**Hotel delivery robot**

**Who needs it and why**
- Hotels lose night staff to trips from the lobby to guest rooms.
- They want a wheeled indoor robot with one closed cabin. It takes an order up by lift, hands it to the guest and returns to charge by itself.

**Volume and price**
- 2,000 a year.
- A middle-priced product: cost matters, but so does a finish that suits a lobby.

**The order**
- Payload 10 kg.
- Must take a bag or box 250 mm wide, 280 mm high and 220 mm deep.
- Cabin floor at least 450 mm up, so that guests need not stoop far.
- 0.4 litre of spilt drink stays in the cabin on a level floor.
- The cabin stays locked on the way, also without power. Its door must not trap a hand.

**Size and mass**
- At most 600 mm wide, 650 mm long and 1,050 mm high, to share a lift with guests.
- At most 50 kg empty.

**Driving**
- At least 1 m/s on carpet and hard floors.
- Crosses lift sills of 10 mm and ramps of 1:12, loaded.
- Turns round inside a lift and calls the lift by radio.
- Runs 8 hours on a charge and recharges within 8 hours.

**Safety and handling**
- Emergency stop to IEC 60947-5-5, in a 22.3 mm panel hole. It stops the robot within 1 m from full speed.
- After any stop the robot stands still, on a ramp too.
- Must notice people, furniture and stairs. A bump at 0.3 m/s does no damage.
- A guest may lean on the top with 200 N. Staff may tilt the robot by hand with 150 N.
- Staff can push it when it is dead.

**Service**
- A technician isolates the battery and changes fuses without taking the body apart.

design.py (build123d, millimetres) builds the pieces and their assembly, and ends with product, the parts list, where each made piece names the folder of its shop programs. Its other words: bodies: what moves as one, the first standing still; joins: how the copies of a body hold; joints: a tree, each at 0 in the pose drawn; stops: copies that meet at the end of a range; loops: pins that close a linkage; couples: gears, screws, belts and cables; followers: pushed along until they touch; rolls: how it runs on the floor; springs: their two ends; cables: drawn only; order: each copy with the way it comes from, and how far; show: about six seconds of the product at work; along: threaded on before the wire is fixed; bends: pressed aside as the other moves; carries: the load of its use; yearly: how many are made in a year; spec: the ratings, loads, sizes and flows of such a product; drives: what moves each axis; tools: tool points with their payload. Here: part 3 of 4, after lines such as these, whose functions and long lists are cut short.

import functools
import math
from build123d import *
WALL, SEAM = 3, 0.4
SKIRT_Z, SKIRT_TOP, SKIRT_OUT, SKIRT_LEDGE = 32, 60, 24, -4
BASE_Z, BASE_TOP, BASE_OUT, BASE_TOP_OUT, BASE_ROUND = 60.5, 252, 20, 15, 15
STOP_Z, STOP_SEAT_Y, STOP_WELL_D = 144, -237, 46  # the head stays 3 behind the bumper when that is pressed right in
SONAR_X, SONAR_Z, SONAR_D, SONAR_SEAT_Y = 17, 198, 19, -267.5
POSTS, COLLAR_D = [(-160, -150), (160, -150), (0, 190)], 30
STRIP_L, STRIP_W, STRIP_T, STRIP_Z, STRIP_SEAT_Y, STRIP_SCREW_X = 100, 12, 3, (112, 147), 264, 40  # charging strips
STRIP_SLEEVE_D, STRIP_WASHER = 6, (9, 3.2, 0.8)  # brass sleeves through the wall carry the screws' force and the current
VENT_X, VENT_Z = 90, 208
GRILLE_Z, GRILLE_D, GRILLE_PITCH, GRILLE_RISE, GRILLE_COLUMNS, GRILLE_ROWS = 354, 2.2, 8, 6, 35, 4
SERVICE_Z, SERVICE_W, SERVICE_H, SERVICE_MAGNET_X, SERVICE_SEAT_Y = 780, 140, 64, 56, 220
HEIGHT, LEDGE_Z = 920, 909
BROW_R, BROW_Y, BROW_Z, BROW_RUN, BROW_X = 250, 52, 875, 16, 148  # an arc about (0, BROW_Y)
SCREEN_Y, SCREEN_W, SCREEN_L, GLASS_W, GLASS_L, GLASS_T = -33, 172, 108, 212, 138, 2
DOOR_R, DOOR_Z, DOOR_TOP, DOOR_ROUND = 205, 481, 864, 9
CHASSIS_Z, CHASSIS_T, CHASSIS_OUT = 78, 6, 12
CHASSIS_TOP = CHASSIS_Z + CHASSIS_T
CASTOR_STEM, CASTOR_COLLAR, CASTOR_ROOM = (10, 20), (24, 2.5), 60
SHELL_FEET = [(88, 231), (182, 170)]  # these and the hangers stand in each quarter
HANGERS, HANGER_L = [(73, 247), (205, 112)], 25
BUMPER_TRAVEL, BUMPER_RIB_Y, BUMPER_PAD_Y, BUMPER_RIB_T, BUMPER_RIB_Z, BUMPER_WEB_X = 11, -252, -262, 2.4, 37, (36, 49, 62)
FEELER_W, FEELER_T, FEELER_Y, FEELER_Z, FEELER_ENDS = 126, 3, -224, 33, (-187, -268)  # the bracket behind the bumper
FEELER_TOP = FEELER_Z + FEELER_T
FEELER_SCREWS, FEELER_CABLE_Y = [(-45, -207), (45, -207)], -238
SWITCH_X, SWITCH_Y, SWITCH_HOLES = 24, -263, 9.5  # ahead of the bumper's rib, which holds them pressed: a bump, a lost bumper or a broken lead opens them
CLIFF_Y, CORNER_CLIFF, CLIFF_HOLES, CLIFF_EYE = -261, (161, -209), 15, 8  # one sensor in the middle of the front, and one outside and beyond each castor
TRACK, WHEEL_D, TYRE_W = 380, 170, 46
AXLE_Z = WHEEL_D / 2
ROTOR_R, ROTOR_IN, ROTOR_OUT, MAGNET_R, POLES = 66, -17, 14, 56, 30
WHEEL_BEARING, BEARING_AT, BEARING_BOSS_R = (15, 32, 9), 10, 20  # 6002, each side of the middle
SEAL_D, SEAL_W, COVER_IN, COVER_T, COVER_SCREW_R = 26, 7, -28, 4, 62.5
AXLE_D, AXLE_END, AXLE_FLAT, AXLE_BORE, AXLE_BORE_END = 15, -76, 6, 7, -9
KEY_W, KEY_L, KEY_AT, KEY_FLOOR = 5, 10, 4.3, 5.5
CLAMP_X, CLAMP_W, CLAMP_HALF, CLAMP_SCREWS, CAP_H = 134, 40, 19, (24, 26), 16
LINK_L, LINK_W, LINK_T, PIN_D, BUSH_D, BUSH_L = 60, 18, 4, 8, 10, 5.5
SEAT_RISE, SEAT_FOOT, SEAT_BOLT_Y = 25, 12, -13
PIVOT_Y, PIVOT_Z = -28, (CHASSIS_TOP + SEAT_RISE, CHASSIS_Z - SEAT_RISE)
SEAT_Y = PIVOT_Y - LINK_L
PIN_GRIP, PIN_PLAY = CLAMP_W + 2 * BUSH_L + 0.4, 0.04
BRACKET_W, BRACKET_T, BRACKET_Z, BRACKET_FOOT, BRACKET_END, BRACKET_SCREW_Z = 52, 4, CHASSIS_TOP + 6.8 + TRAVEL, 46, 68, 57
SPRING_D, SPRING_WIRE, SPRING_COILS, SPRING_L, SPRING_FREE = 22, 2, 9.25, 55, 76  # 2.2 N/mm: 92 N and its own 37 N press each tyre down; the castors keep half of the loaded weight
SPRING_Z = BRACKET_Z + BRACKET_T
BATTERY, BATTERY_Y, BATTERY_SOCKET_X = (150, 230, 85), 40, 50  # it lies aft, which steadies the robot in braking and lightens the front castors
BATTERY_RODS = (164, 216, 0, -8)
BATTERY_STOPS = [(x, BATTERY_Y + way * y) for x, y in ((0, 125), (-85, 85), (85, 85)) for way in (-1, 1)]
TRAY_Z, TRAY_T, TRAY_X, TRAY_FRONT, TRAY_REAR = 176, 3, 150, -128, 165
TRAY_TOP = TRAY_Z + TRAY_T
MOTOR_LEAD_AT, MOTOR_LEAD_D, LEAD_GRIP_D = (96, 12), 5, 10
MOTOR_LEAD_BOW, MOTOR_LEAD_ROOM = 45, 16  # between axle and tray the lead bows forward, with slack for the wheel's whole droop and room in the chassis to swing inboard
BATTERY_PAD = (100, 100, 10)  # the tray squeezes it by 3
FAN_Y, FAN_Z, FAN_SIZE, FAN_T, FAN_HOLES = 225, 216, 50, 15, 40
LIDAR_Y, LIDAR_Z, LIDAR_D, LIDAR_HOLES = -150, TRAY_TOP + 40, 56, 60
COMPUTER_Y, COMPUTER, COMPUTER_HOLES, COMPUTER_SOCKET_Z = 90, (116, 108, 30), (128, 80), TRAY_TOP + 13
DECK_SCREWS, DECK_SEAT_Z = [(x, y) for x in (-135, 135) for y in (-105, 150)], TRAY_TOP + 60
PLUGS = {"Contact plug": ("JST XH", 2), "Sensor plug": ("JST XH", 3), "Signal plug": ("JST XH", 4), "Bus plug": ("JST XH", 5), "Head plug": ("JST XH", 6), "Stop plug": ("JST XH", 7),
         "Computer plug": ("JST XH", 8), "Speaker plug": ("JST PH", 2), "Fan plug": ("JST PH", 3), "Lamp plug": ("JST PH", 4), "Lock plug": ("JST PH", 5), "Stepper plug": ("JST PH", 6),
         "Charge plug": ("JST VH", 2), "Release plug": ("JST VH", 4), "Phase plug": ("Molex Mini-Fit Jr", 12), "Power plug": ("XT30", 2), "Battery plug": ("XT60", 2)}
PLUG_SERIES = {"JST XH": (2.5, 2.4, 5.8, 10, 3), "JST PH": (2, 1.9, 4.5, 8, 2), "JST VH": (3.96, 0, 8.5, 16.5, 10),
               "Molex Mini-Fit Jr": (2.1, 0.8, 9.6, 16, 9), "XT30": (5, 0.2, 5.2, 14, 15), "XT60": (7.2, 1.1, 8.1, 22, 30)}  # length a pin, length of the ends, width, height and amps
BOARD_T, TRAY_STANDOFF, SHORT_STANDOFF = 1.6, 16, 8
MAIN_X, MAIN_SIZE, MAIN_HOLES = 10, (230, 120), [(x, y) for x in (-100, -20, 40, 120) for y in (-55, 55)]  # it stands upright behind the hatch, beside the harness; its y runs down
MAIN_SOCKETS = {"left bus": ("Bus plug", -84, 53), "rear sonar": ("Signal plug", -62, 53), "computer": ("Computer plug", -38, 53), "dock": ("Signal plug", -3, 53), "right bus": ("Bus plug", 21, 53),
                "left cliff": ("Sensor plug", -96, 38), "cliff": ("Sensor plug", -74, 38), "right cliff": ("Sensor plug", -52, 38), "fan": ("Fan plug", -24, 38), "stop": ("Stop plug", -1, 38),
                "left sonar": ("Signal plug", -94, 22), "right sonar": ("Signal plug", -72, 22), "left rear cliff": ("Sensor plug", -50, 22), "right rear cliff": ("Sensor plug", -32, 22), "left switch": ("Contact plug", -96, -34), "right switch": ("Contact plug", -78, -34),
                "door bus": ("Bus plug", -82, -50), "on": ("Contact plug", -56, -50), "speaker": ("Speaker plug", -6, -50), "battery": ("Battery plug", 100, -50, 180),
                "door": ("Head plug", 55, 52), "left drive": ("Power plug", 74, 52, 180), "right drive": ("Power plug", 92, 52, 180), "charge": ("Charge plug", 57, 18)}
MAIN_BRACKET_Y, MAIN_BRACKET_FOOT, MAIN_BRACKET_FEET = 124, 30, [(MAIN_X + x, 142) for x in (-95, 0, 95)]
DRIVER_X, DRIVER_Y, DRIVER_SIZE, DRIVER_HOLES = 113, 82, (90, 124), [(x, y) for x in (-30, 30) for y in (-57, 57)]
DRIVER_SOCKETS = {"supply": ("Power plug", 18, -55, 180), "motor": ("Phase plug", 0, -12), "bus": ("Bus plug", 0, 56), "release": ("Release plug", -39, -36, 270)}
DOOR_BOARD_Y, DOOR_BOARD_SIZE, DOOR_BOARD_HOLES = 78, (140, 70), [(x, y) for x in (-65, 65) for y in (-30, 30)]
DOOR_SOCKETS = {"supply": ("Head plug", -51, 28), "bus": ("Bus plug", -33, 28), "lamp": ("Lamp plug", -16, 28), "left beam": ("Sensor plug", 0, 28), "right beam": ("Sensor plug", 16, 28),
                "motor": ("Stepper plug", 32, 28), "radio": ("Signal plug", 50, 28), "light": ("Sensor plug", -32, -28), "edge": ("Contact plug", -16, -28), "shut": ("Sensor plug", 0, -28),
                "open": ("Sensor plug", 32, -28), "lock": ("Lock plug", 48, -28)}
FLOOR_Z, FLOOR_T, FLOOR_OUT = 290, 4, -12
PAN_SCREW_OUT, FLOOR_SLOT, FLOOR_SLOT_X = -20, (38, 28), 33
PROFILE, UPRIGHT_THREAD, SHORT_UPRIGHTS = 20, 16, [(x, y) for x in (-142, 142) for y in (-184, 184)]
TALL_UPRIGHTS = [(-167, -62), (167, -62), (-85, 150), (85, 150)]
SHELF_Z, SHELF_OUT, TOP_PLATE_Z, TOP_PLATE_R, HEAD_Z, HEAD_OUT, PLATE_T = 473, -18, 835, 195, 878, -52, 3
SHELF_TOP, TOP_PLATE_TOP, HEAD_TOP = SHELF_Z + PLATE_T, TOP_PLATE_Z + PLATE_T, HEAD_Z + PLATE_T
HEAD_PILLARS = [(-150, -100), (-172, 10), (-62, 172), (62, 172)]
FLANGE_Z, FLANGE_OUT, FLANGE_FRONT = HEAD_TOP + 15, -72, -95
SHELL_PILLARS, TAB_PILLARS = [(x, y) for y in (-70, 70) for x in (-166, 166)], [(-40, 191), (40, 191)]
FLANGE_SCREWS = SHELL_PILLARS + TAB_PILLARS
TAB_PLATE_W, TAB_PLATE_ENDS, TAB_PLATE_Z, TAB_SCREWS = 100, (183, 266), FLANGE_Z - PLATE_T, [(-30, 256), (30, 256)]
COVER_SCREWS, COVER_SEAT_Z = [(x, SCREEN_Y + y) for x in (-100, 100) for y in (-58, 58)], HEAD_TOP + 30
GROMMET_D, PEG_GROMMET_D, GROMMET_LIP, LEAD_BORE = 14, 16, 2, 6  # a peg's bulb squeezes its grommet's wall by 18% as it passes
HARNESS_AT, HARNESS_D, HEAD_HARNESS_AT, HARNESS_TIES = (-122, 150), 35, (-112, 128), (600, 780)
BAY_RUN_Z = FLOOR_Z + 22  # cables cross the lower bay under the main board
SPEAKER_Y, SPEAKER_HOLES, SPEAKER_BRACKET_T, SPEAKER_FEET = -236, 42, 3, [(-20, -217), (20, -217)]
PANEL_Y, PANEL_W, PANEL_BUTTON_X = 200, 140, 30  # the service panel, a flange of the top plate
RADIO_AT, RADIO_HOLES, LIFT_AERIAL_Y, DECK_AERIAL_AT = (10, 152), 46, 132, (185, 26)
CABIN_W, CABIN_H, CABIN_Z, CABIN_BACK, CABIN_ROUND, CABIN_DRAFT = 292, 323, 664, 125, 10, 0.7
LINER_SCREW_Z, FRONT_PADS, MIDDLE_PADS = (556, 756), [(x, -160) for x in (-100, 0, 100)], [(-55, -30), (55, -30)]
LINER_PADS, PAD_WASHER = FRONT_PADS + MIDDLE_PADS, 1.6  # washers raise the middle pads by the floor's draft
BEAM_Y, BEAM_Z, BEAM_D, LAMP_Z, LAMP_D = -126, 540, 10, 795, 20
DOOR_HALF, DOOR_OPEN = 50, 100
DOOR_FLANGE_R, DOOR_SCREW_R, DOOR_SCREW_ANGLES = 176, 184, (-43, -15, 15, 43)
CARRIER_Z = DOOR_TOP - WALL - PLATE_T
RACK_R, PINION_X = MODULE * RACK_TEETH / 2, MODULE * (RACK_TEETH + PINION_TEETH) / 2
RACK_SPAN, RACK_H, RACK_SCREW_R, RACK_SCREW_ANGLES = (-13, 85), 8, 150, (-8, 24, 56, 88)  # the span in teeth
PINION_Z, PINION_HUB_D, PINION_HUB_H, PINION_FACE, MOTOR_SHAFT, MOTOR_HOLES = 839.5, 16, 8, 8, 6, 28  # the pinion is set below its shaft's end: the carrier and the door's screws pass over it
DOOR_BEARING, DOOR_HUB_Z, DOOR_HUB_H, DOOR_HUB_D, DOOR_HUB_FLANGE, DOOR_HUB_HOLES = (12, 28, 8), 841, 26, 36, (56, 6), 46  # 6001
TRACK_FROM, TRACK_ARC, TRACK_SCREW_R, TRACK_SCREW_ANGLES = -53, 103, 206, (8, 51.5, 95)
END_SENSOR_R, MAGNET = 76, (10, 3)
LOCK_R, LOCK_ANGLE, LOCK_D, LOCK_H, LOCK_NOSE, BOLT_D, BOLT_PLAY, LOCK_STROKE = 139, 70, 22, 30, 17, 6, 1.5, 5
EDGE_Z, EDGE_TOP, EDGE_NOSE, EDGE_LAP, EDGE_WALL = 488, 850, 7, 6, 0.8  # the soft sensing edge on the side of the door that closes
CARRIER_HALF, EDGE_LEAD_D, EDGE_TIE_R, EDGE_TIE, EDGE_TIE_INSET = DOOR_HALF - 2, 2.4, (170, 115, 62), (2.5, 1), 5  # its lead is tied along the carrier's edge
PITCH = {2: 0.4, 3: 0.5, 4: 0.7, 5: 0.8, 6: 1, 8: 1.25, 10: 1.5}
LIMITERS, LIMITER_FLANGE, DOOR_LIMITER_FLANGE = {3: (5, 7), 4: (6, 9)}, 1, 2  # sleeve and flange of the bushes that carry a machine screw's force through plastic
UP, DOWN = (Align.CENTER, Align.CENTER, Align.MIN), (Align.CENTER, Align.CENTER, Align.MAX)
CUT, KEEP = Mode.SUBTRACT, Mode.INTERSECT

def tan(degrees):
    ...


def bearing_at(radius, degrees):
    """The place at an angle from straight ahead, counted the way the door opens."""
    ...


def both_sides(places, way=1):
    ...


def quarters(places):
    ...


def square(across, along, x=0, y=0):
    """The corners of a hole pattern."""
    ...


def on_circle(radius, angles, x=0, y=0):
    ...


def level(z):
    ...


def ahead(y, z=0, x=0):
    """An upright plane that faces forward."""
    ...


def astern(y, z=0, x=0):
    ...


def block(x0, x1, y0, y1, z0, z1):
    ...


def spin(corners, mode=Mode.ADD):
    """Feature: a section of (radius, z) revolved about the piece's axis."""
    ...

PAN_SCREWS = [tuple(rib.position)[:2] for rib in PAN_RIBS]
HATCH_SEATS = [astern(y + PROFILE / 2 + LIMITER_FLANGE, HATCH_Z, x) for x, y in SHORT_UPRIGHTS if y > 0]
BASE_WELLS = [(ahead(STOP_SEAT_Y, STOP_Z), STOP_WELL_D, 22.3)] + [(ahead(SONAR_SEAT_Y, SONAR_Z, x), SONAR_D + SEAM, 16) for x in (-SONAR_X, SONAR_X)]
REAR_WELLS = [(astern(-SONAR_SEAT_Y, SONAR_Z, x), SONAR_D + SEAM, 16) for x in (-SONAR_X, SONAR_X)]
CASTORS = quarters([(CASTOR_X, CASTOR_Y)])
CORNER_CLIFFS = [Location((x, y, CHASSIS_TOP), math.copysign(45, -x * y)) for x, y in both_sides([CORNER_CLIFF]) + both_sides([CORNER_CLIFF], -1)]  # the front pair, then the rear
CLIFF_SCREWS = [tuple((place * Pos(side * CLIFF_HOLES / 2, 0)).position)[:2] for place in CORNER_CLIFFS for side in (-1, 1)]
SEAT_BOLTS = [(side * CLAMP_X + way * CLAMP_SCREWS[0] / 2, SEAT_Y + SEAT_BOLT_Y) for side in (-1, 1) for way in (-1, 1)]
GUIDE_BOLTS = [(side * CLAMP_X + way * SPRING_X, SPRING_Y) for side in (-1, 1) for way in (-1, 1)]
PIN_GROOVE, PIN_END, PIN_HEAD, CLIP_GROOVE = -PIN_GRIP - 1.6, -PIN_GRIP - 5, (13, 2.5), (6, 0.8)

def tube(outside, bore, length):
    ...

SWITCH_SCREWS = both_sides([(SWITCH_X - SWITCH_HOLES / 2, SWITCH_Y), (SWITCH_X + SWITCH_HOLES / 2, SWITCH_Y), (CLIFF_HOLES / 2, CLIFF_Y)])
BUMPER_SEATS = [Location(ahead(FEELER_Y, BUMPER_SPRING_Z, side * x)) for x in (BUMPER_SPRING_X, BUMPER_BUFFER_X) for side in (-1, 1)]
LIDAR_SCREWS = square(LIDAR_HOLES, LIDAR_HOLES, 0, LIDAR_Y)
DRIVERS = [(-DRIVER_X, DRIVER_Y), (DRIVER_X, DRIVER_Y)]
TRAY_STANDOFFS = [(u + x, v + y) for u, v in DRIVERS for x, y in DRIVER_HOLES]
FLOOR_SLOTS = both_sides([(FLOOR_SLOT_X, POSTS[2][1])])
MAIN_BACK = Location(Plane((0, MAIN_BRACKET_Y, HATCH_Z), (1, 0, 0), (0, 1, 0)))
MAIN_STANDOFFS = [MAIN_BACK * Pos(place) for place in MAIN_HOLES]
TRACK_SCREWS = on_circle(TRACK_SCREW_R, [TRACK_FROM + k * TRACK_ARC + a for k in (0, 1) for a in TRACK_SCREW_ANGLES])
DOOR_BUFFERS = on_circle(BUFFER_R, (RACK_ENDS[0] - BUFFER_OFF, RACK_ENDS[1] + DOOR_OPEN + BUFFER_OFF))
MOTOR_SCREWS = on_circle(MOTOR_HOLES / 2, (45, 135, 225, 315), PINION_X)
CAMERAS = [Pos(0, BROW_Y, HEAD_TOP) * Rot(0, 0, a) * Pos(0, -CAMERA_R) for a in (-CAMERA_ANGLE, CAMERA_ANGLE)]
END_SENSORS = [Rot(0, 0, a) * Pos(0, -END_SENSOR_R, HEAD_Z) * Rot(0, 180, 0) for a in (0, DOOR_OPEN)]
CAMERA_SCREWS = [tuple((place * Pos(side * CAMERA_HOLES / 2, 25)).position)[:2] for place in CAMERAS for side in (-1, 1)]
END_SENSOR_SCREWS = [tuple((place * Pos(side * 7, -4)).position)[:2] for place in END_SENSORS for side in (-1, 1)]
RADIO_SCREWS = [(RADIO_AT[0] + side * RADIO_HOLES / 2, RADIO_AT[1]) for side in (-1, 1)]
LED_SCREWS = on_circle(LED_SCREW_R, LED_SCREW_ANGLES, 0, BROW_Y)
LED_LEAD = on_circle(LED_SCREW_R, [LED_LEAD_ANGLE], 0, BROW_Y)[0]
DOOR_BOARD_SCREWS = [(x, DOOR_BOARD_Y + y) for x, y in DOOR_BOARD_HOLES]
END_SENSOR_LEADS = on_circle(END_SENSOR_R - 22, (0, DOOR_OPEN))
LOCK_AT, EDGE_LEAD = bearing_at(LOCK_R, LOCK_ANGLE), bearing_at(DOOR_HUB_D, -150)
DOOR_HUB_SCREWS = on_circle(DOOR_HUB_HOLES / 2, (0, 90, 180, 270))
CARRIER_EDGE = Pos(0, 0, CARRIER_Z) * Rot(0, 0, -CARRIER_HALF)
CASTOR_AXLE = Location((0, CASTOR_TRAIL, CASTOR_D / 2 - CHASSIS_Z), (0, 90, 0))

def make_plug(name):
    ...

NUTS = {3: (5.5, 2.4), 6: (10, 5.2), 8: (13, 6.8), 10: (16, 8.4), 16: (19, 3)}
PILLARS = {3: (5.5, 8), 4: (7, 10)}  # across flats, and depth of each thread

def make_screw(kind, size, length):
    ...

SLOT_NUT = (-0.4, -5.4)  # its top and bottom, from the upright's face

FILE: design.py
def make_slot_nut():
    with BuildPart() as nut:
        add([block(-2.9, 2.9, -8, 8, *SLOT_NUT[::-1]), block(-5.3, 5.3, -8, 8, -3.1, -1.8)])
        Hole(4 / 2)
    return nut.part


def make_foot_stud():
    with BuildPart() as stud:
        Cylinder(6 / 2, 18, align=UP)
        chamfer(stud.edges().group_by(Axis.Z)[-1], 0.6)
        Cylinder(9, 1.5, align=DOWN)
    return stud.part


def make_rubber_foot():
    with BuildPart() as foot:
        Cone(16.8 / 2, 20 / 2, 20, align=DOWN)
        fillet(foot.edges().group_by(Axis.Z)[0], 1.2)
        Cylinder(9, 1.5, align=DOWN, mode=CUT)
    return foot.part


def make_rod(diameter, low, high):
    with BuildPart() as rod:
        spin([(0, low), (diameter / 2, low), (diameter / 2, high), (0, high)])
    return rod.part


def make_magnet():
    return make_rod(MAGNET[0], 0, MAGNET[1])


def make_bearing_ring(sizes, outer):
    bore, outside, width = sizes
    shoulder = bore / 2 + 0.16 * (outside - bore)
    seat, free, way = (outside / 2, shoulder + 0.05, -1) if outer else (bore / 2, shoulder, 1)
    with BuildPart() as ring:
        spin([(free, 0), (seat + way * 0.4, 0), (seat, 0.4), (seat, width - 0.4), (seat + way * 0.4, width), (free, width)])
    return ring.part


def make_shaft_seal():
    r, lip = SEAL_D / 2 + 0.1, AXLE_D / 2
    with BuildPart() as seal:
        spin([(lip + 1, 0), (r, 0), (r, SEAL_W), (r - 1.5, SEAL_W), (r - 1.5, 1.5), (lip + 2, 1.5), (lip + 2, 6), (lip + 0.6, 6), (lip, 5), (lip + 1, 3)])
    return seal.part


def make_bush():
    """It is rolled oversize, and drawn at the size that it takes from its seat."""
    with BuildPart() as bush:
        with Locations(level(1 - BUSH_L)):
            Cylinder(BUSH_D / 2, BUSH_L, align=UP)
        chamfer(bush.edges().filter_by(GeomType.CIRCLE).sort_by(Axis.Z)[0], 0.6, 0.6 * tan(20), reference=bush.faces().filter_by(GeomType.CYLINDER)[0])
        Cylinder(15 / 2, 1, align=UP)
        Hole(PIN_D / 2)
        fillet(bush.edges().filter_by(GeomType.CIRCLE).group_by(Axis.Z)[-1].sort_by(SortBy.RADIUS)[0], 0.9)
        with Locations((0, -15 / 2)):  # the joint
            Box(0.18, 15, 3 * BUSH_L, mode=CUT)
    return bush.part


def make_clip(groove, outside, thickness, gap):
    with BuildPart() as clip:
        add(tube(outside, groove, thickness))
        add(block(0, outside, -gap / 2, gap / 2, 0, thickness), mode=CUT)
    return clip.part


def make_key():
    with BuildPart() as key:
        with BuildSketch(astern(KEY_FLOOR, KEY_AT)):
            SlotOverall(KEY_L, KEY_W, rotation=90)
        extrude(amount=KEY_W)
    return key.part


def make_grommet(hole, bore, panel):
    with BuildPart() as grommet:
        with Locations(level(0), level(-panel - GROMMET_LIP)):
            Cylinder(hole / 2 + GROMMET_LIP, GROMMET_LIP, align=UP)
        fillet(grommet.edges(), 0.4 * GROMMET_LIP)
        Cylinder(hole / 2, panel, align=DOWN)
        Hole(bore / 2)
        fillet(grommet.edges().filter_by(GeomType.CIRCLE).filter_by(lambda rim: math.isclose(rim.radius, bore / 2)), 0.2 * GROMMET_LIP)
    return grommet.part


def make_floor_grommet():
    with BuildPart() as grommet:
        for wider, z, height, mode in ((0, 0, FLOOR_T, Mode.ADD), (4, 0, -GROMMET_LIP, Mode.ADD), (4, FLOOR_T, GROMMET_LIP, Mode.ADD), (-3, -GROMMET_LIP, FLOOR_T + 2 * GROMMET_LIP, CUT)):
            with BuildSketch(level(z)):
                SlotOverall(FLOOR_SLOT[0] + wider, FLOOR_SLOT[1] + wider)
            extrude(amount=height, mode=mode)
    return grommet.part


def make_harness_tie():
    face = TALL_UPRIGHTS[2][0] - PROFILE / 2 - HARNESS_AT[0]
    with BuildPart() as tie:
        add([block(12, face, -8, 8, -6, 6), block(face, face + 2, -2.9, 2.9, -2.9, 2.9), block(face + 1.8, face + 3.1, -5.3, 5.3, -2.9, 2.9)])
        Cylinder(13, 4.8)
        Hole(11.6)
    return tie.part


def make_edge_tie():
    """Drawn shut through a hole of the door carrier, round its edge and the lead beside it."""
    (width, strap), reach = EDGE_TIE, EDGE_TIE_INSET - EDGE_TIE[1]
    with BuildPart() as tie:
        with BuildSketch(Plane.XZ):
            with Locations(((reach - EDGE_LEAD_D) / 2, PLATE_T / 2)):
                RectangleRounded(reach + EDGE_LEAD_D + 2 * strap, PLATE_T + 2 * strap, strap)
                Rectangle(reach + EDGE_LEAD_D, PLATE_T, mode=CUT)
        extrude(amount=width / 2, both=True)
        with Locations((-EDGE_LEAD_D, 0, PLATE_T / 2)):
            Box(3.6, 4.6, 4.6, align=(Align.MAX, Align.CENTER, Align.CENTER))
    return tie.part


def make_ring_terminal():
    with BuildPart() as terminal:
        add(tube(7, 3.2, 0.8))
        add(block(3, 14, -1.8, 1.8, 0, 0.8))
        add(block(7, 14, -1.8, 1.8, 0, 3.6))
    return terminal.part


# ---------------------------------------------------------------- where the copies stand

SIDES = {"left": -1, "right": 1}  # as seen from the front
FLIP = Rot(180, 0, 0)


def standing(places, z):
    return [Pos(x, y, z) for x, y in places]


def hanging(places, z):
    return [Pos(x, y, z) * FLIP for x, y in places]


def within(frames, places):
    """The same places in each of several frames."""
    return [Location(frame) * place for frame in frames for place in places]


WHEELS = [Location(Plane((side * TRACK / 2, 0, AXLE_Z), (0, side, 0), (side, 0, 0))) for side in SIDES.values()]
CLAMPS = standing(both_sides([(CLAMP_X, 0)]), AXLE_Z)
PINS = [Location(Plane((side * (CLAMP_X + PIN_GRIP / 2), y, z), (0, 0, math.copysign(1, AXLE_Z - z)), (side, 0, 0))) for y in (SEAT_Y, PIVOT_Y) for side in SIDES.values() for z in PIVOT_Z]
LINKS = {f"{name} {height} {flank} link": Location(Plane((side * (CLAMP_X + way * (CLAMP_W / 2 + 1.1)), SEAT_Y + LINK_L / 2, z), (0, 1, 0), (side * way, 0, 0)))
         for name, side in SIDES.items() for height, z in zip(("upper", "lower"), PIVOT_Z) for flank, way in (("outer", 1), ("inner", -1))}
WHEEL_BEARINGS = within(WHEELS, [Pos(0, 0, -BEARING_AT - WHEEL_BEARING[2]), Pos(0, 0, BEARING_AT)])
DOOR_BEARINGS = [Pos(0, 0, DOOR_HUB_Z), Pos(0, 0, DOOR_HUB_Z + DOOR_HUB_H - DOOR_BEARING[2])]
SPRING_TOP = SPRING_Z + SPRING_L
STOP = Location(ahead(STOP_SEAT_Y, STOP_Z))
FAN = Location(ahead(FAN_Y, FAN_Z, VENT_X))
SPEAKER = Location(ahead(SPEAKER_Y, GRILLE_Z))
STRIPS = [astern(STRIP_SEAT_Y, z) for z in STRIP_Z]
PANEL = [astern(PANEL_Y, SERVICE_Z)]
SWITCHES = within(standing(both_sides([(SWITCH_X, SWITCH_Y)]), FEELER_TOP), [Rot(0, 0, 180)])
SCREEN = Pos(0, SCREEN_Y, HEIGHT - GLASS_T)
DOOR_MOTOR = Pos(PINION_X, 0, TOP_PLATE_Z)
MAIN_BOARD, DRIVER_BOARDS, DOOR_BOARD = [MAIN_BACK * Pos(0, 0, SHORT_STANDOFF)], standing(DRIVERS, TRAY_Z + TRAY_STANDOFF), [Pos(0, DOOR_BOARD_Y, HEAD_Z + SHORT_STANDOFF)]
BOARDS = {"Main board-1": (MAIN_BOARD[0], MAIN_SOCKETS), "Driver board-1": (DRIVER_BOARDS[0], DRIVER_SOCKETS), "Driver board-2": (DRIVER_BOARDS[1], DRIVER_SOCKETS),
          "Door board-1": (DOOR_BOARD[0], DOOR_SOCKETS)}
SOCKETS = {(copy, name): (plug, place * Pos(x, y, BOARD_T) * Rot(0, 0, sum(turn))) for copy, (place, sockets) in BOARDS.items() for name, (plug, x, y, *turn) in sockets.items()}
LED_BOARD_Z = HEAD_TOP - 6
BEAM_X = CABIN_W / 2 + (CABIN_BACK - BEAM_Y) * tan(CABIN_DRAFT) - 0.05
STRIP_SCREWS, STRIP_NUT_AT = both_sides([(STRIP_SCREW_X, 0)]), -WALL - STRIP_WASHER[2]

PLACES = {
    "Side field": [Rot(0, 0, 0), Rot(0, 0, 180)],
    "Chassis plate": [Pos(0, 0, CHASSIS_Z)],
    "Post": standing(POSTS, CHASSIS_TOP),
    **dict.fromkeys(("Wheel hub", "Wheel cover", "Tyre", "Rotor ring", "Axle", "Key", "Stator core", "Stator winding", "Encoder reader"), WHEELS),
    "Encoder ring": within(WHEELS, [Pos(0, 0, -BEARING_AT)]),
    "Lead sleeve": within(WHEELS, [Pos(0, 0, AXLE_END - 2)]),
    "Shaft seal": within(WHEELS, [Pos(0, 0, COVER_IN)]),
    **dict.fromkeys(("Wheel bearing inner", "Wheel bearing outer"), WHEEL_BEARINGS),
    **dict.fromkeys(("Axle block", "Axle cap"), CLAMPS),
    "Link seat": standing(both_sides([(CLAMP_X, SEAT_Y)]), CHASSIS_TOP) + within(standing(both_sides([(CLAMP_X, SEAT_Y)]), CHASSIS_Z), [Rot(0, 180, 0)]),
    "Link": list(LINKS.values()),
    "Link bush": within(LINKS.values(), hanging(both_sides([(LINK_L / 2, 0)]), 0)),
    "Link pin": PINS,
    "Pin washer": within(PINS, [Pos(0, 0, -PIN_GRIP) * FLIP]),
    "Pin clip": within(PINS, [Pos(0, 0, PIN_GROOVE - 0.75)]),
    "Seat nut": hanging(SEAT_BOLTS, CHASSIS_Z - SEAT_FOOT),
    "Spring bracket": standing(both_sides([(CLAMP_X, 0)]), 0),
    "Wheel spring": standing(GUIDE_BOLTS, SPRING_Z),
    "Spring washer": standing(GUIDE_BOLTS, SPRING_TOP),
    "Bump sleeve": hanging(GUIDE_BOLTS, SPRING_TOP),
    "Droop nut": standing(GUIDE_BOLTS, CHASSIS_TOP),
    "Guide locknut": hanging(GUIDE_BOLTS, CHASSIS_Z),
    **dict.fromkeys(("Castor stem", "Castor fork"), standing(CASTORS, CHASSIS_Z)),
    "Castor nut": standing(CASTORS, CHASSIS_TOP),
    "Castor wheels": within(standing(CASTORS, CHASSIS_Z), [CASTOR_AXLE]),
    "Hanger": standing(quarters(HANGERS), CHASSIS_Z),
    "Skirt sleeve": standing(both_sides(HANGERS), SKIRT_TOP - 1),  # squeezed by 2, it presses the rear skirt on the hanger's head
    "Bumper stud": within(BUMPER_SEATS, [Pos(0, 0, -FEELER_T)]),
    "Bumper spring": BUMPER_SEATS[:2],
    "Bumper buffer": BUMPER_SEATS[2:],
    **dict.fromkeys(("Bumper switch", "Switch lever"), SWITCHES),
    "Cliff sensor": [Pos(0, CLIFF_Y, FEELER_TOP), *CORNER_CLIFFS],
    "Chassis grommet": [Pos(0, FEELER_CABLE_Y, CHASSIS_TOP)],
    "Battery": [Pos(0, BATTERY_Y, CHASSIS_TOP)],
    "Battery pad": [Pos(0, 0, TRAY_Z - BATTERY_PAD[2])],
    **dict.fromkeys(("Battery stop", "Battery stop stud"), hanging(BATTERY_STOPS, CHASSIS_TOP)),
    "Battery rod": standing(square(*BATTERY_RODS), TRAY_TOP + 9),
    "Rod nut": [place for z in (CHASSIS_TOP, TRAY_Z - NUTS[6][1]) for place in standing(square(*BATTERY_RODS), z)],
    "Tray nut": standing(square(*BATTERY_RODS), TRAY_TOP),
    "Tray grommet": standing(both_sides([MOTOR_LEAD_AT]), TRAY_TOP),
    "Tray standoff": standing(TRAY_STANDOFFS, TRAY_Z),
    "Main board": MAIN_BOARD,
    "Driver board": DRIVER_BOARDS,
    "Door board": DOOR_BOARD,
    "Light board": [Pos(0, BROW_Y, LED_BOARD_Z) * Rot(0, 180, 0)],
    **{name: [place for plug, place in SOCKETS.values() if plug == name] for name in PLUGS},
    "Computer": [Pos(0, COMPUTER_Y, TRAY_TOP)],
    **dict.fromkeys(("Fan frame", "Fan rotor"), [FAN]),
    "Lidar pillar": standing(LIDAR_SCREWS, TRAY_TOP),
    "Lidar": [Pos(0, LIDAR_Y, LIDAR_Z)],
    "Deck pillar": standing(DECK_SCREWS, TRAY_TOP),
    "Deck limiter": standing(DECK_SCREWS, DECK_SEAT_Z + WALL),
    "Deck aerial": within(standing(both_sides([DECK_AERIAL_AT]), BASE_TOP - WALL), [Rot(0, 0, 90)]),
    **dict.fromkeys(("Stop switch", "Stop head", "Stop contacts"), [STOP]),
    "Stop nut": [STOP * Pos(0, 0, -WALL) * FLIP],

    "Sonar": [Location(seat) for seat, _, _ in BASE_WELLS[1:] + REAR_WELLS[:1]],
    "Dock sensor": [Location(REAR_WELLS[1][0])],
    "Sonar nut": [Location(seat.offset(-WALL)) * FLIP for seat, _, _ in BASE_WELLS[1:] + REAR_WELLS],
    "Charging strip": [Location(seat) for seat in STRIPS],
    "Ring terminal": within(STRIPS, [Pos(STRIP_SCREW_X, 0, STRIP_NUT_AT - NUTS[3][1]) * Rot(0, 180, 0)]),
    "Strip sleeve": within(STRIPS, hanging(STRIP_SCREWS, 0)),
    "Strip washer": within(STRIPS, hanging(STRIP_SCREWS, -WALL)),
    "Strip nut": within(STRIPS, hanging(STRIP_SCREWS, STRIP_NUT_AT)),
    "Terminal nut": within(STRIPS, hanging([(STRIP_SCREW_X, 0)], STRIP_NUT_AT - NUTS[3][1] - 0.8)),
    "Floor plate": [Pos(0, 0, FLOOR_Z)],
    "Floor grommet": standing(FLOOR_SLOTS, FLOOR_Z),
    "Short upright": standing(SHORT_UPRIGHTS, FLOOR_Z + FLOOR_T),
    "Speaker": [SPEAKER],
    "Bracket standoff": MAIN_STANDOFFS,
    "Hatch nut": within(HATCH_SEATS, [Pos(0, 0, -LIMITER_FLANGE)]),
    "Hatch limiter": within(HATCH_SEATS, [FLIP]),  # its flange bridges the upright's slot
    "Shelf": [Pos(0, 0, SHELF_Z)],
    "Tall upright": standing(TALL_UPRIGHTS, SHELF_TOP),
    "Harness grommet": [Pos(*HARNESS_AT, SHELF_TOP), Pos(*HEAD_HARNESS_AT, HEAD_TOP)],
    "Harness tie": [Pos(*HARNESS_AT, z) for z in HARNESS_TIES],
    **dict.fromkeys(("Liner pad", "Liner pad stud"), hanging(FRONT_PADS, SHELF_TOP) + hanging(MIDDLE_PADS, SHELF_TOP + PAD_WASHER)),
    "Pad washer": standing(MIDDLE_PADS, SHELF_TOP),
    "Pad nut": hanging(LINER_PADS, SHELF_Z),
    "Liner washer": [Location(astern(y + PROFILE / 2, z, x)) for x, y in TALL_UPRIGHTS[2:] for z in LINER_SCREW_Z],
    "Beam sensor": [Location(Plane((side * BEAM_X, BEAM_Y, BEAM_Z), (0, 0, 1), (-side, -tan(CABIN_DRAFT), 0))) for side in SIDES.values()],
    "Cabin lamp": [Location(ahead(CABIN_BACK, LAMP_Z))],
    "Door track": [Pos(0, 0, SHELF_TOP) * Rot(0, 0, TRACK_FROM + k * TRACK_ARC) for k in (0, 1)],
    "Track limiter": standing(TRACK_SCREWS, SHELF_TOP + WALL),
    "Door limiter": standing(on_circle(DOOR_SCREW_R, DOOR_SCREW_ANGLES), DOOR_TOP),
    "Rack limiter": hanging(on_circle(RACK_SCREW_R, RACK_SCREW_ANGLES), CARRIER_Z - WALL),
    "Edge tie": [CARRIER_EDGE * Pos(0, -r) for r in EDGE_TIE_R],
    "Door spindle": [Pos(0, 0, TOP_PLATE_TOP)],
    **dict.fromkeys(("Door bearing inner", "Door bearing outer"), DOOR_BEARINGS),
    "Spindle circlip": [Pos(0, 0, DOOR_HUB_Z + DOOR_HUB_H + 0.05)],
    "Bearing spacer": [Pos(0, 0, DOOR_HUB_Z + DOOR_BEARING[2])],
    "Door hub": [Pos(0, 0, DOOR_HUB_Z)],
    **dict.fromkeys(("Door carrier", "Door rack"), [Pos(0, 0, CARRIER_Z)]),
    "Door magnet": [Pos(0, -END_SENSOR_R, CARRIER_Z + PLATE_T)],
    **dict.fromkeys(("Door motor", "Door motor shaft"), [DOOR_MOTOR]),
    "Door pinion": [Pos(PINION_X, 0, PINION_Z)],
    **dict.fromkeys(("Door stop", "Door buffer"), standing(DOOR_BUFFERS, TOP_PLATE_TOP)),
    "Panel button": within(PANEL, [Pos(-PANEL_BUTTON_X, 0)]),
    "Release button": within(PANEL, [Pos(PANEL_BUTTON_X, 0)]),
    "Debug port": within(PANEL, [Pos()]),
    "Panel nut": within(PANEL, hanging([(k * PANEL_BUTTON_X, 0) for k in (-1, 0, 1)], -PLATE_T)),
    "Service pillar": within(PANEL, standing(both_sides([(SERVICE_MAGNET_X, 0)]), 0)),
    "Cover magnet": within(PANEL, standing(both_sides([(SERVICE_MAGNET_X, 0)]), SERVICE_SEAT_Y - PANEL_Y)),
    "Head pillar": standing(HEAD_PILLARS, TOP_PLATE_TOP),
    "Head plate": [Pos(0, 0, HEAD_Z)],
    "Lead grommet": standing(END_SENSOR_LEADS + [LED_LEAD, EDGE_LEAD], HEAD_TOP),
    **dict.fromkeys(("Door lock", "Lock bolt"), standing([LOCK_AT], HEAD_TOP)),
    "Lock nut": hanging([LOCK_AT], HEAD_Z),
    "Head standoff": standing(DOOR_BOARD_SCREWS, HEAD_Z),
    "Brow standoff": hanging(LED_SCREWS, HEAD_TOP),
    "End sensor": END_SENSORS,
    "Front camera": CAMERAS[:1],
    "Floor camera": CAMERAS[1:],
    "Lift radio": [Pos(*RADIO_AT, HEAD_TOP)],
    "Lift aerial": [Pos(0, LIFT_AERIAL_Y, HEIGHT - WALL)],
    "Shell pillar": standing(SHELL_PILLARS, HEAD_TOP),
    "Tab pillar": standing(TAB_PILLARS, HEAD_TOP),
    "Tab plate": [Pos(0, 0, TAB_PLATE_Z)],
    "Shell limiter": standing(FLANGE_SCREWS, FLANGE_Z + WALL),
    "Peg limiter": standing(COVER_SCREWS, COVER_SEAT_Z + WALL),
    "Peg grommet": standing(COVER_SCREWS, HEAD_TOP),
    "Cover peg": standing(COVER_SCREWS, HEAD_TOP + GROMMET_LIP),
    **dict.fromkeys(("Screen glass", "Screen panel"), [SCREEN]),
}
ON_FLANGE = [Pos(0, 0, LIMITER_FLANGE)]

# Every metric thread without a locknut is locked by a dry nylon patch. No liquid threadlocker is used: it cracks ABS and PC.
SCREWS = {  # standard, size, length, places
    "Wheel screw": ("ISO7380", 3, 10, within(WHEELS, [place * Pos(0, 0, ROTOR_IN - COVER_T) * FLIP for place in PolarLocations(COVER_SCREW_R, 6)])),
    "Cap screw": ("ISO4762", 6, 25, within(CLAMPS, standing(square(*CLAMP_SCREWS), CAP_H))),
    "Seat bolt": ("ISO4762", 6, 40, standing(SEAT_BOLTS, CHASSIS_TOP + SEAT_FOOT)),
    "Bracket screw": ("ISO7380", 6, 16, [Location(astern(CLAMP_HALF + BRACKET_T, BRACKET_SCREW_Z, x)) for x, _ in SEAT_BOLTS]),
    "Guide bolt": ("ISO4017", 8, 100, standing(GUIDE_BOLTS, SPRING_TOP + 2)),
    "Cliff screw": ("ISO7045", 2, 10, standing(CLIFF_SCREWS, CHASSIS_TOP + 6.4)),
    "Bumper bracket screw": ("ISO7380", 6, 10, hanging(FEELER_SCREWS, CHASSIS_Z - FEELER_T)),
    "Small screw": ("ISO7045", 2, 10, standing(SWITCH_SCREWS, FEELER_TOP + 6.4)),
    "Post screw": ("ISO10642", 8, 20, hanging(POSTS, CHASSIS_Z)),
    "Floor screw": ("ISO4762", 8, 20, standing(POSTS, FLOOR_Z + FLOOR_T)),
    "Base screw": ("TAPPING", 3.5, 16, hanging(quarters(SHELL_FEET), CHASSIS_Z)),
    "Strip screw": ("ISO10642", 3, 16, within(STRIPS, standing(STRIP_SCREWS, STRIP_T))),
    "Tray screw": ("ISO7380", 3, 6, within(DRIVER_BOARDS, standing(DRIVER_HOLES, BOARD_T))),
    "Computer screw": ("ISO7380", 3, 5, standing(square(*COMPUTER_HOLES, 0, COMPUTER_Y), TRAY_TOP + 2)),
    "Fan screw": ("ISO7380", 3, 20, within([FAN], standing(square(FAN_HOLES, FAN_HOLES), FAN_T))),
    "Lidar screw": ("ISO7380", 3, 8, standing(LIDAR_SCREWS, LIDAR_Z + 3)),
    "Lidar pillar screw": ("ISO7380", 3, 8, hanging(LIDAR_SCREWS, TRAY_Z)),
    "Deck pillar screw": ("ISO7380", 4, 8, hanging(DECK_SCREWS, TRAY_Z)),
    "Deck screw": ("ISO7380", 4, 10, within(PLACES["Deck limiter"], ON_FLANGE)),
    "Pan screw": ("TAPPING", 3.5, 13, standing(PAN_SCREWS, FLOOR_Z + FLOOR_T)),
    "Speaker screw": ("ISO7380", 3, 6, within([SPEAKER], standing(square(SPEAKER_HOLES, SPEAKER_HOLES), 1))),
    "Speaker bracket screw": ("ISO7380", 4, 8, standing(SPEAKER_FEET, FLOOR_Z + FLOOR_T + SPEAKER_BRACKET_T)),
    "Board bracket screw": ("ISO7380", 4, 8, standing(MAIN_BRACKET_FEET, FLOOR_Z + FLOOR_T + PLATE_T)),
    "Main board screw": ("ISO7380", 3, 6, within(MAIN_BOARD, standing(MAIN_HOLES, BOARD_T))),
    "Hatch screw": ("ISO7380", 4, 8, within(HATCH_SEATS, [Pos(0, 0, WALL)])),
    "Frame screw": ("ISO7380", 6, 16, hanging(SHORT_UPRIGHTS, FLOOR_Z) + hanging(TALL_UPRIGHTS, SHELF_Z) + standing(SHORT_UPRIGHTS, SHELF_TOP) + standing(TALL_UPRIGHTS, TOP_PLATE_TOP)),
    "Track screw": ("ISO7380", 3, 8, within(PLACES["Track limiter"], ON_FLANGE)),
    "Liner screw": ("TAPPING", 4.2, 32, within(PLACES["Liner washer"], [Pos(0, 0, 1.6)])),
    "Spindle screw": ("ISO7380", 6, 12, hanging([(0, 0)], TOP_PLATE_Z) + standing([(0, 0)], HEAD_TOP)),
    "Gearbox screw": ("ISO7380", 3, 8, standing(MOTOR_SCREWS, TOP_PLATE_TOP)),
    "Set screw": ("ISO4026", 4, 5, [Location(Plane((PINION_X + MOTOR_SHAFT / 2 - 0.5 + 5, 0, PINION_Z + PINION_HUB_H / 2), z_dir=(1, 0, 0)))]),
    "Carrier screw": ("ISO7380", 4, 8, standing(DOOR_HUB_SCREWS, CARRIER_Z + PLATE_T)),
    "Rack screw": ("ISO7380", 3, 8, within(PLACES["Rack limiter"], ON_FLANGE)),
    "Door screw": ("ISO7380", 3, 8, within(PLACES["Door limiter"], [Pos(0, 0, DOOR_LIMITER_FLANGE)])),  # their tips end flush with the carrier, over the pinion
    "Head screw": ("ISO7380", 3, 6, hanging(LED_SCREWS, LED_BOARD_Z - BOARD_T) + hanging(END_SENSOR_SCREWS, HEAD_Z - 2) + standing(CAMERA_SCREWS + RADIO_SCREWS, HEAD_TOP + 2)
                   + within(DOOR_BOARD, standing(DOOR_BOARD_HOLES, BOARD_T))),
    "Top plate screw": ("ISO7380", 4, 8, hanging(HEAD_PILLARS + DOOR_BUFFERS, TOP_PLATE_Z) + within(PANEL, hanging(both_sides([(SERVICE_MAGNET_X, 0)]), -PLATE_T))),
    "Shell pillar screw": ("ISO7380", 4, 8, hanging(FLANGE_SCREWS, HEAD_Z)),
    "Head plate screw": ("ISO7380", 4, 8, standing(HEAD_PILLARS, HEAD_TOP)),
    "Shell screw": ("ISO7380", 4, 10, within(PLACES["Shell limiter"][:len(SHELL_PILLARS)], ON_FLANGE)),
    "Tab plate screw": ("ISO7380", 4, 12, within(PLACES["Shell limiter"][len(SHELL_PILLARS):], ON_FLANGE)),
    "Tab screw": ("TAPPING", 2.9, 9.5, hanging(TAB_SCREWS, TAB_PLATE_Z)),
    "Peg screw": ("ISO7380", 3, 10, within(PLACES["Peg limiter"], ON_FLANGE)),
}
PLACES |= {name: places for name, (*_, places) in SCREWS.items()}


def copies(name, piece=None):
    piece = piece or (make_plug(name) if name in PLUGS else make_screw(*SCREWS[name][:3]))
    return [place * piece for place in PLACES[name]]


# ---------------------------------------------------------------- cables

def cable(d, *corners, finish="black rubber", starts_on="frame", carried=0):
    """A cable through corners that are rounded to 3.5 diameters; its first points may be carried by another body."""
    points = [Vector(c) for c in corners]
    ways = [(b - a).normalized() for a, b in zip(points, points[1:])]
    through = [(points[0], ways[0])]
    for p, before, after in zip(points[1:], ways, ways[1:]):
        reach = 3.5 * d * tan(before.get_angle(after) / 2)
        through += [(p - before * reach, before), (p + after * reach, after)]
    through.append((points[-1], ways[-1]))
    return {"d": d, "finish": finish, "through": [[starts_on if k < carried else "frame", [round(v, 2) for v in p], [round(v, 3) for v in way]] for k, (p, way) in enumerate(through)]}


def rise(copy, name, to):
    """From the top of a plug straight out from its board, to that y or z."""
    plug, place = SOCKETS[copy, name]
    top, way = at(place, (0, 0, PLUG_SERIES[PLUGS[plug][0]][3]))[0], place.z_axis.direction
    return [top, top + way * (to - top.dot(way))]


def main(name, y):
    return rise("Main board-1", name, y)


def head(name):
    return rise("Door board-1", name, LEDGE_Z + 4)[::-1]


def socket(x, way, y):
    """From one of the computer's sockets straight out to y."""
    return [(x, COMPUTER_Y + way * (COMPUTER[1] / 2 + 4), COMPUTER_SOCKET_Z), (x, y, COMPUTER_SOCKET_Z)]


def duct(x, y, z):
    """A cable's own place in the rear collar, from the lower bay down to z."""
    return [(x, y, BAY_RUN_Z), (x, y, z)]


def to_base(name, x, y, z):
    return main(name, y) + duct(x, y, z)


def lane(grommet, angle, *heights):
    """A cable's own place in the harness, where it passes a grommet."""
    return [(*on_circle(9.5, [angle], *grommet)[0], z) for z in heights]


def to_head(angle, top, low=BAY_RUN_Z):
    """Up beside the main board, through the shelf and through the head plate."""
    return lane(HARNESS_AT, angle, low, TOP_PLATE_Z - 15) + lane(HEAD_HARNESS_AT, angle, HEAD_Z - 14, top)


def to_panel(angle, z, button, low=BAY_RUN_Z):
    return lane(HARNESS_AT, angle, low, z) + [(-102, 170, z + 20), (-68, 170, z + 30), (button, 158, z + 70), (button, 158, SERVICE_Z), (button, PANEL_Y - 24, SERVICE_Z)]


def from_computer(x, y):
    return socket(x, 1, y) + [(x, y, BAY_RUN_Z)]


def to_bumper(over, z, x, y):
    """Down past the tray's front edge, and on under its nose."""
    return [(over, TRAY_FRONT - 8, 214), (over, TRAY_FRONT - 8, z), (x, y, z)]


def edge_lead():
    """From the safety edge in along the carrier's edge, below the door's top; then a slack coil that winds round the hub as the door opens."""
    start, z = bearing_at(DOOR_R - 1, -DOOR_HALF - 1.2), DOOR_TOP + 1
    tied = at(CARRIER_EDGE * Pos(-EDGE_LEAD_D / 2, 0, PLATE_T / 2), (0, -EDGE_TIE_R[0] - 8), (0, 8 - EDGE_TIE_R[-1]))
    return [(*start, EDGE_TOP), (*start, tied[0].Z), *tied, *[(*bearing_at(r, a), z) for r, a in ((30, -55), (70, -85), (70, -130))], (*EDGE_LEAD, z)]


def at(place, *points):
    return [(place * Pos(point)).position for point in points]


def make_cables():
    drop, run = FEELER_CABLE_Y + 3, FEELER_TOP + 3.2
    found = [
        cable(7, *main("battery", 190), (100, 190, 375), *duct(45, 190, 216), (60, -155, 216),
              *at(PLACES["Battery"][0], (BATTERY_SOCKET_X, -195, BATTERY[2] / 2), (BATTERY_SOCKET_X, -BATTERY[1] / 2 - 6, BATTERY[2] / 2)), finish="red rubber"),
        cable(3, *to_base("rear sonar", -27, 199, SONAR_Z), *at(PLACES["Sonar"][2], (0, 0, -32), (0, 0, -16))),
        cable(3, *to_base("dock", 27, 199, SONAR_Z), *at(PLACES["Dock sensor"][0], (0, 0, -32), (0, 0, -16))),
        cable(2.4, *at(PLACES["Door lock"][0], (0, LOCK_D / 2, 24), (0, 90, 24)), *head("lock")),
        cable(EDGE_LEAD_D, *edge_lead(), (*EDGE_LEAD, LEDGE_Z + 4), *head("edge"), starts_on="door", carried=7),
        cable(3, *to_base("stop", 21, 187, 232), *to_bumper(82, STOP_Z, 5, STOP_SEAT_Y + 68), *at(STOP, (5, 0, -47))),
        cable(3, *to_base("cliff", -21, 187, 232), *to_bumper(-82, 112, 0, drop), (0, drop, run), (0, CLIFF_Y + 6, run)),
        cable(3, *to_base("computer", -27, 193, 215), (-20, 12, 215), *socket(-20, -1, 12)[::-1]),
        cable(3, (0, LIDAR_Y + 33, LIDAR_Z + 11), (0, 12, LIDAR_Z + 11), *socket(0, -1, 12)[::-1]),
        cable(2.4, *to_base("fan", 39, 193, 206), *at(FAN, (-23.5, -10, 50), (-23.5, 13, 50), (-23.5, 13, FAN_T))),
        cable(3.5, *main("door", 168), (30, 168, BAY_RUN_Z), *to_head(210, 901), *head("supply"), finish="red rubber"),
        cable(3, *main("door bus", 162), *to_head(30, 898, SHELF_Z - 30), *head("bus")),
        cable(2.4, *main("on", 166), *to_panel(90, 640, PANEL_BUTTON_X, SHELF_Z - 20)),
        cable(2.4, *main("speaker", 154), (0, 154, SHELF_Z - 12), (0, 90, SHELF_Z - 12), *at(SPEAKER, (0, -14, -50), (0, -14, -32))),
        cable(3, *from_computer(40, 199), *to_panel(120, 655, 0)),
        cable(4, *from_computer(-40, 199), *to_head(340, 898), *at(SCREEN, (-112, 0, -10), (-70, 0, -10))),
        cable(3, *at(DOOR_MOTOR, (0, 26, -62), (0, 45, -62), (0, 45, -3)), *lane(HEAD_HARNESS_AT, 60, TOP_PLATE_Z - 3, 895), *head("motor")),
        cable(2.4, (-LAMP_D / 2, CABIN_BACK + 7, LAMP_Z), *lane(HEAD_HARNESS_AT, 115, LAMP_Z, 893), *head("lamp")),
        cable(2.4, (*LED_LEAD, LED_BOARD_Z), (*LED_LEAD, 897), (-84, -120, 897), (-84, 20, 897), *head("light")),
        cable(2.4, *at(PLACES["Lift radio"][0], (18, 0, 7), (46, 0, 7), (52, -22, 18)), *head("radio")),
        cable(1.2, *at(PLACES["Lift radio"][0], (-18, 0, 7), (-46, 0, 7)), *at(PLACES["Lift aerial"][0], (-36, 0, -1.5), (-2, 0, -1.5)))]
    for k, (name, side) in enumerate(SIDES.items()):
        driver, lead_x, beam_x = f"Driver board-{k + 1}", side * MOTOR_LEAD_AT[0], side * (BEAM_X + 5.4)
        found += [
            cable(MOTOR_LEAD_D, *at(WHEELS[k], (0, 12, -4.3), (0, 0, -9.2)), (lead_x, 0, AXLE_Z), (lead_x, 0, AXLE_Z + 29), (lead_x, -MOTOR_LEAD_BOW, AXLE_Z + 50), (lead_x, MOTOR_LEAD_AT[1], TRAY_Z - 14),
                  (lead_x, MOTOR_LEAD_AT[1], 240), *rise(driver, "motor", 240)[::-1], starts_on=f"{name} carrier", carried=5),
            cable(5, *to_base(f"{name} drive", side * 33, 187, 226), *rise(driver, "supply", 226)[::-1], finish="red rubber"),
            cable(3, *to_base(f"{name} bus", side * 39, 181, 236), *rise(driver, "bus", 220)[::-1]),
            cable(4.2, *rise(driver, "release", 232), *duct(side * 27, 187, 232)[::-1], *to_panel(165 - 15 * side, 674 + 4 * side, 3 * side - PANEL_BUTTON_X)),
            cable(3, *to_base(f"{name} cliff", side * 39, 187, 221), *to_bumper(side * 104, 112, side * CORNER_CLIFF[0], CORNER_CLIFF[1]), *at(CORNER_CLIFFS[k], (0, 0, 6.4))),
            cable(3, *to_base(f"{name} rear cliff", 30 * side - 3, 193, 130), (30 * side - 3, 218, 130), (side * CORNER_CLIFF[0], -CORNER_CLIFF[1], 130), *at(CORNER_CLIFFS[2 + k], (0, 0, 6.4))),
            cable(3, *to_base(f"{name} sonar", side * 27, 181, 238), (side * 50, -195, 214), *at(PLACES["Sonar"][k], (0, 0, -38), (0, 0, -16))),
            cable(2.4, *to_base(f"{name} switch", side * 33, 181, 238), *to_bumper(side * 70, 107, side * 4, drop), (side * 4, drop, run), (side * 12.3, BUMPER_RIB_Y, run),
                  (side * 12.3, SWITCH_Y - 3.5, run), (side * (SWITCH_X - 8.2), SWITCH_Y - 8, run)),
            cable(1.2, *at(PLACES["Deck aerial"][k], (0, 0, -2.4), (0, 0, -8)), (side * 40, 0, BASE_TOP - WALL - 8), *socket(side * 40, -1, 0)[::-1]),
            cable(3, *[end + Vector(2 * side, 0) for end in main("charge", 196 + 3 * side)], *duct(33, 196 + 3 * side, STRIP_Z[k]), (33, 244, STRIP_Z[k]),
                  *at(PLACES["Ring terminal"][k], (32, 0, 1.8), (14, 0, 1.8)), finish=("black rubber", "red rubber")[k]),
            cable(3.5, *from_computer(side * 20, 193), *to_head(290 - 17 * side, 897 + 2 * side), (-124 - 2 * side, -112, 891), *at(CAMERAS[k], (0, 46, 10), (0, 20, 10))),
            cable(2.4, (beam_x, BEAM_Y + BEAM_D / 2, BEAM_Z), (beam_x, CABIN_BACK + 11, BEAM_Z), *lane(HEAD_HARNESS_AT, 165 - 15 * side, BEAM_Z + 8, 895), *head(f"{name} beam"))]
    for sensor, lead, name in zip(END_SENSORS, END_SENSOR_LEADS, ("shut", "open")):
        found.append(cable(2.4, *at(sensor, (0, 6, 3.5)), (*lead, HEAD_Z - 12), (*lead, 895), *head(name)))
    return found


# ---------------------------------------------------------------- list of pieces

def unit(name, material, finish, grams, *threads):
    return {"bought": name, "material": material, "finish": finish, "grams": grams, "threads": list(threads)}


def thread(size, start, end, male=True, x=0, y=0, pitch=None):
    return {"male": male, "d": size, "pitch": pitch or PITCH[size], "from": [x, y, start], "to": [x, y, end]}


def pillar(size, length, material="brass"):
    depth = min(PILLARS[size][1], length / 2)
    return unit(f"hexagon standoff M{size} x {length}, female-female, {material}", material, material, round(length * size ** 2 / 50), thread(size, 0, depth, False), thread(size, length, length - depth, False))


def grommet(hole, bore, panel):
    return unit(f"rubber grommet for a {hole} mm hole, {hole} x {bore}, {panel} mm panel", "rubber", "black rubber", round(hole / 10)) | {"flexible": True}


def limiter(size, flange=LIMITER_FLANGE):
    return unit(f"flanged compression limiter for M{size}, {LIMITERS[size][0]} x {WALL}, flange {LIMITERS[size][1]} x {flange}", "brass", "nickel", 0.6)


def connector(series, pins):
    pitch, ends, width, height, amps = PLUG_SERIES[series]
    return unit(f"connector {series}, {pins} pins, {amps} A", "PA6", "yellow plastic" if series.startswith("XT") else "white plastic", round((pins * pitch + ends) * width * height / 500, 1))


HUB_MOTOR = "frameless outrunner motor 24 V 100 W, 135 rpm, 7 Nm at 5 A, 14 Nm peak at 10 A, 27 slots, 30 poles, with thermistor"  # wound for 1.4 Nm/A and 0.8 ohm: 19.8 V + 4 V at the rated point
ENCODER = "off-axis magnetic ring encoder 5 V, 4096 counts"
CASTOR = "low twin-wheel swivel castor 75 mm with threaded stem M10 x 20, 50 kg, PU tread"
MICROSWITCH = "subminiature microswitch with leaf lever, 30 V 1 A"
COOLING_FAN = "fan 50 x 15 with brushless motor, 12 V 1.2 W"
STOP_BUTTON = "emergency stop button IEC 60947-5-5, 22 mm, 40 mm mushroom head, latching, key release, 2 NC, 24 V 3 A"  # only the staff's key resets it, so the head can lie sunk
SOLENOID = "tubular solenoid lock 24 V 4 W, nose M16 x 1, 6 mm bolt, 5 mm stroke, sprung shut without current"
GEAR_MOTOR = "stepper motor NEMA 17, 24 V 1.2 A, with planetary gearbox 3.7:1, 1 Nm"
TOUCHSCREEN = "touchscreen display 8 inch with cover glass, 12 V 4 W"
PANEL_NUT = unit("panel nut M16 x 1", "brass", "nickel", 3, thread(16, 0, 3, False, pitch=1))
RUBBER_FOOT = unit("rubber foot with stud 20 x 20, M6 x 18, 16 kg", "rubber", "black rubber", 5.92)
FOOT_STUD = unit(RUBBER_FOOT["bought"], "zinc steel", "zinc steel", 6.35, thread(6, 0, 18))

MADE = {  # material and finish: pieces
    ("mild steel S235", "black paint"): ["Chassis plate", "Tab plate"],
    ("ABS", "dark grey plastic"): ["Bumper", "Rear skirt"],
    ("ABS", "white plastic"): ["Base front", "Base rear", "Deck", "Body pan", "Body shell", "Service cover", "Rear hatch", "Cabin liner", "Cabin lip"],
    ("PET", "#3a322e plastic"): ["Side field"],
    ("PC-ABS", "black plastic"): ["Door frame", "Door", "Top cover"],
    ("PC", "black plastic"): ["Camera window"],
    ("PC", "#6a4cff plastic"): ["Light strip"],
    ("aluminium A380", "aluminium"): ["Wheel hub", "Wheel cover"],
    ("rubber NR", "dark grey rubber"): ["Tyre"],
    ("steel C45", "steel"): ["Axle"],
    ("aluminium 6061-T6", "aluminium"): ["Axle block", "Axle cap", "Link seat", "Door hub", "Cover peg"],
    ("mild steel S235", "zinc steel"): ["Link", "Spring bracket", "Bumper bracket", "Door carrier"],
    ("case-hardening steel 16MnCr5", "steel"): ["Link pin"],
    ("spring steel", "steel"): ["Wheel spring", "Bumper spring"],
    ("steel DC01", "zinc steel"): ["Speaker bracket"],
    ("free-cutting steel 11SMnPb30", "zinc steel"): ["Post", "Door stop"],
    ("brass C260", "nickel"): ["Charging strip"],
    ("foam", "black foam"): ["Battery pad"],
    ("aluminium 5052-H32", "aluminium"): ["Board tray", "Board bracket", "Floor plate", "Shelf", "Top plate", "Head plate"],
    ("aluminium 6063-T6", "aluminium"): ["Short upright", "Tall upright"],
    ("free-cutting steel 11SMnPb30", "steel"): ["Door spindle"],
    ("acetal (POM)", "white plastic"): ["Door rack"],
    ("brass C360", "brass"): ["Door pinion"],
    ("acetal (POM)", "black plastic"): ["Door track"],
    ("FR4", "green"): ["Main board", "Driver board", "Door board", "Light board"],
}
BOUGHT = {
    "Stator core": unit(HUB_MOTOR, "steel", "dark grey steel", 790),
    "Stator winding": unit(HUB_MOTOR, "copper", "copper", 330),
    "Rotor ring": unit(HUB_MOTOR, "steel", "steel", 820, *[thread(3, ROTOR_IN, ROTOR_IN + 8, False, *tuple(place.position)[:2]) for place in PolarLocations(COVER_SCREW_R, 6)]),
    "Encoder reader": unit(ENCODER, "FR4", "green plastic", 4),
    "Encoder ring": unit(ENCODER, "ferrite", "black", 3),
    "Wheel bearing inner": {"bought": "BEARING 6002"},
    "Wheel bearing outer": {"bought": "BEARING 6002"},
    "Lead sleeve": unit("silicone sleeve 5 x 7", "silicone", "white rubber", 1),
    "Shaft seal": unit("shaft seal DIN 3760 A 15 x 26 x 7", "rubber NBR", "black rubber", 4),
    "Key": unit("parallel key DIN 6885 A 5 x 5 x 10", "steel", "steel", 2),
    "Link bush": unit("flanged composite bush 8 x 10 x 5.5, flange 15", "mild steel strip with sintered bronze and PTFE lining", "bronze", 2),
    "Pin washer": {"bought": "ISO7089 M8"},
    "Pin clip": {"bought": "DIN6799 6"},
    "Seat nut": {"bought": "ISO7040 M6"},
    "Spring washer": unit("large washer ISO 7093 M8", "steel", "zinc steel", 6),
    "Bump sleeve": unit("rubber sleeve 16 x 7.5 x 40", "rubber NR", "black rubber", 5),
    "Droop nut": {"bought": "ISO4032 M8"},
    "Guide locknut": {"bought": "ISO7040 M8"},
    "Castor stem": unit(CASTOR, "steel", "zinc steel", 44, thread(CASTOR_STEM[0], 0, CASTOR_STEM[1])),
    "Castor fork": unit(CASTOR, "PA6", "grey plastic", 60),
    "Castor wheels": unit(CASTOR, "PA6", "dark grey plastic", 160),
    "Castor nut": {"bought": "ISO4032 M10"},
    "Hanger": unit("shoulder screw ISO 7379 6 x 25, M5", "steel", "blackened steel", 9, thread(5, 0, 9.5)),
    "Skirt sleeve": unit("rubber sleeve 12 x 6 x 20", "rubber NR", "black rubber", 2),
    "Bumper stud": {"bought": "STUD M4x25"},
    "Bumper buffer": unit("polyurethane rubber sleeve 16 x 3.8 x 36, 85 Shore A", "rubber PU", "black rubber", 8),
    "Bumper switch": unit(MICROSWITCH, "PBT", "black plastic", 2),
    "Switch lever": unit(MICROSWITCH, "stainless steel", "steel", 0.2),
    "Cliff sensor": unit("infrared distance sensor 5 V, analogue output to 3 V", "ABS", "black plastic", 3),
    "Chassis grommet": grommet(20, 16, CHASSIS_T),
    "Battery": unit("lithium-ion battery pack 25.2 V 30 Ah with protection board, thermistor and fuse", "ABS", "blue plastic", 4400),
    "Battery stop": RUBBER_FOOT,
    "Battery stop stud": FOOT_STUD,
    "Battery rod": {"bought": "ROD M6x110"},
    "Rod nut": {"bought": "ISO4032 M6"},
    "Tray nut": {"bought": "ISO7040 M6"},
    "Tray grommet": unit("split strain-relief grommet for a 10 mm hole, cable 5, 3 mm panel", "rubber", "black rubber", 1) | {"flexible": True},
    "Tray standoff": {"bought": f"STANDOFF M3x{TRAY_STANDOFF}"},
    **{name: connector(*kind) for name, kind in PLUGS.items()},
    **dict.fromkeys(("Track limiter", "Rack limiter", "Peg limiter"), limiter(3)),
    **dict.fromkeys(("Deck limiter", "Shell limiter", "Hatch limiter"), limiter(4)),
    "Door limiter": limiter(3, DOOR_LIMITER_FLANGE),
    "Hatch nut": unit("T-slot nut for profile, slot 6, M4, slide-in with ball, steel", "steel", "zinc steel", 4, thread(4, *SLOT_NUT, False)),
    "Computer": unit("embedded computer 12 V 20 W with Wi-Fi and 4G", "aluminium", "black paint", 520),
    "Fan frame": unit(COOLING_FAN, "PBT", "black plastic", 20),
    "Fan rotor": unit(COOLING_FAN, "PBT", "black plastic", 9),
    "Lidar pillar": pillar(3, 40),
    "Lidar": unit("lidar sensor, 25 m, 5 V 2 W", "PC", "black plastic", 190),
    "Deck pillar": pillar(4, 60),
    "Deck aerial": unit("self-adhesive flexible aerial for Wi-Fi and 4G", "PET", "black plastic", 1),
    "Stop switch": unit(STOP_BUTTON, "PA6", "black plastic", 14, thread(22, 0, -13, pitch=1.5)),
    "Stop head": unit(STOP_BUTTON, "PA6", "red plastic", 15),
    "Stop nut": unit(STOP_BUTTON, "PA6", "grey plastic", 4, thread(22, 0, 6, False, pitch=1.5)),
    "Stop contacts": unit(STOP_BUTTON, "PA6", "grey plastic", 28),
    "Sonar": unit("ultrasonic sensor 5 V, M16", "ABS", "black plastic", 8, thread(16, 0, -10, pitch=1)),
    "Dock sensor": unit("infrared docking sensor and sender 5 V, M16", "ABS", "black plastic", 6, thread(16, 0, -10, pitch=1)),
    "Sonar nut": PANEL_NUT,
    "Strip sleeve": unit("spacer sleeve 3.2 x 6 x 3, brass", "brass", "nickel", 0.5),
    "Strip washer": unit("large washer ISO 7093 M3, brass", "brass", "nickel", 0.4),
    "Ring terminal": unit("ring terminal M3, 1.5 mm2", "copper", "tin", 1),
    "Strip nut": {"bought": "ISO4032 M3"},
    "Terminal nut": {"bought": "ISO4032 M3"},
    "Speaker": unit("loudspeaker 50 mm, 8 ohm 3 W", "steel", "black paint", 110),
    "Floor grommet": unit("grommet edging strip for a 4 mm panel", "rubber", "black rubber", 3),
    "Harness grommet": grommet(HARNESS_D, 28, PLATE_T),
    "Harness tie": unit("cable tie block for a 6 mm slot, with cable tie 4.8 x 200", "PA6", "black plastic", 4),
    "Liner pad": RUBBER_FOOT,
    "Liner pad stud": FOOT_STUD,
    "Pad washer": {"bought": "ISO7089 M6"},
    "Pad nut": {"bought": "ISO7040 M6"},
    "Liner washer": unit("thick washer DIN 7349 M4", "steel", "zinc steel", 1.2),
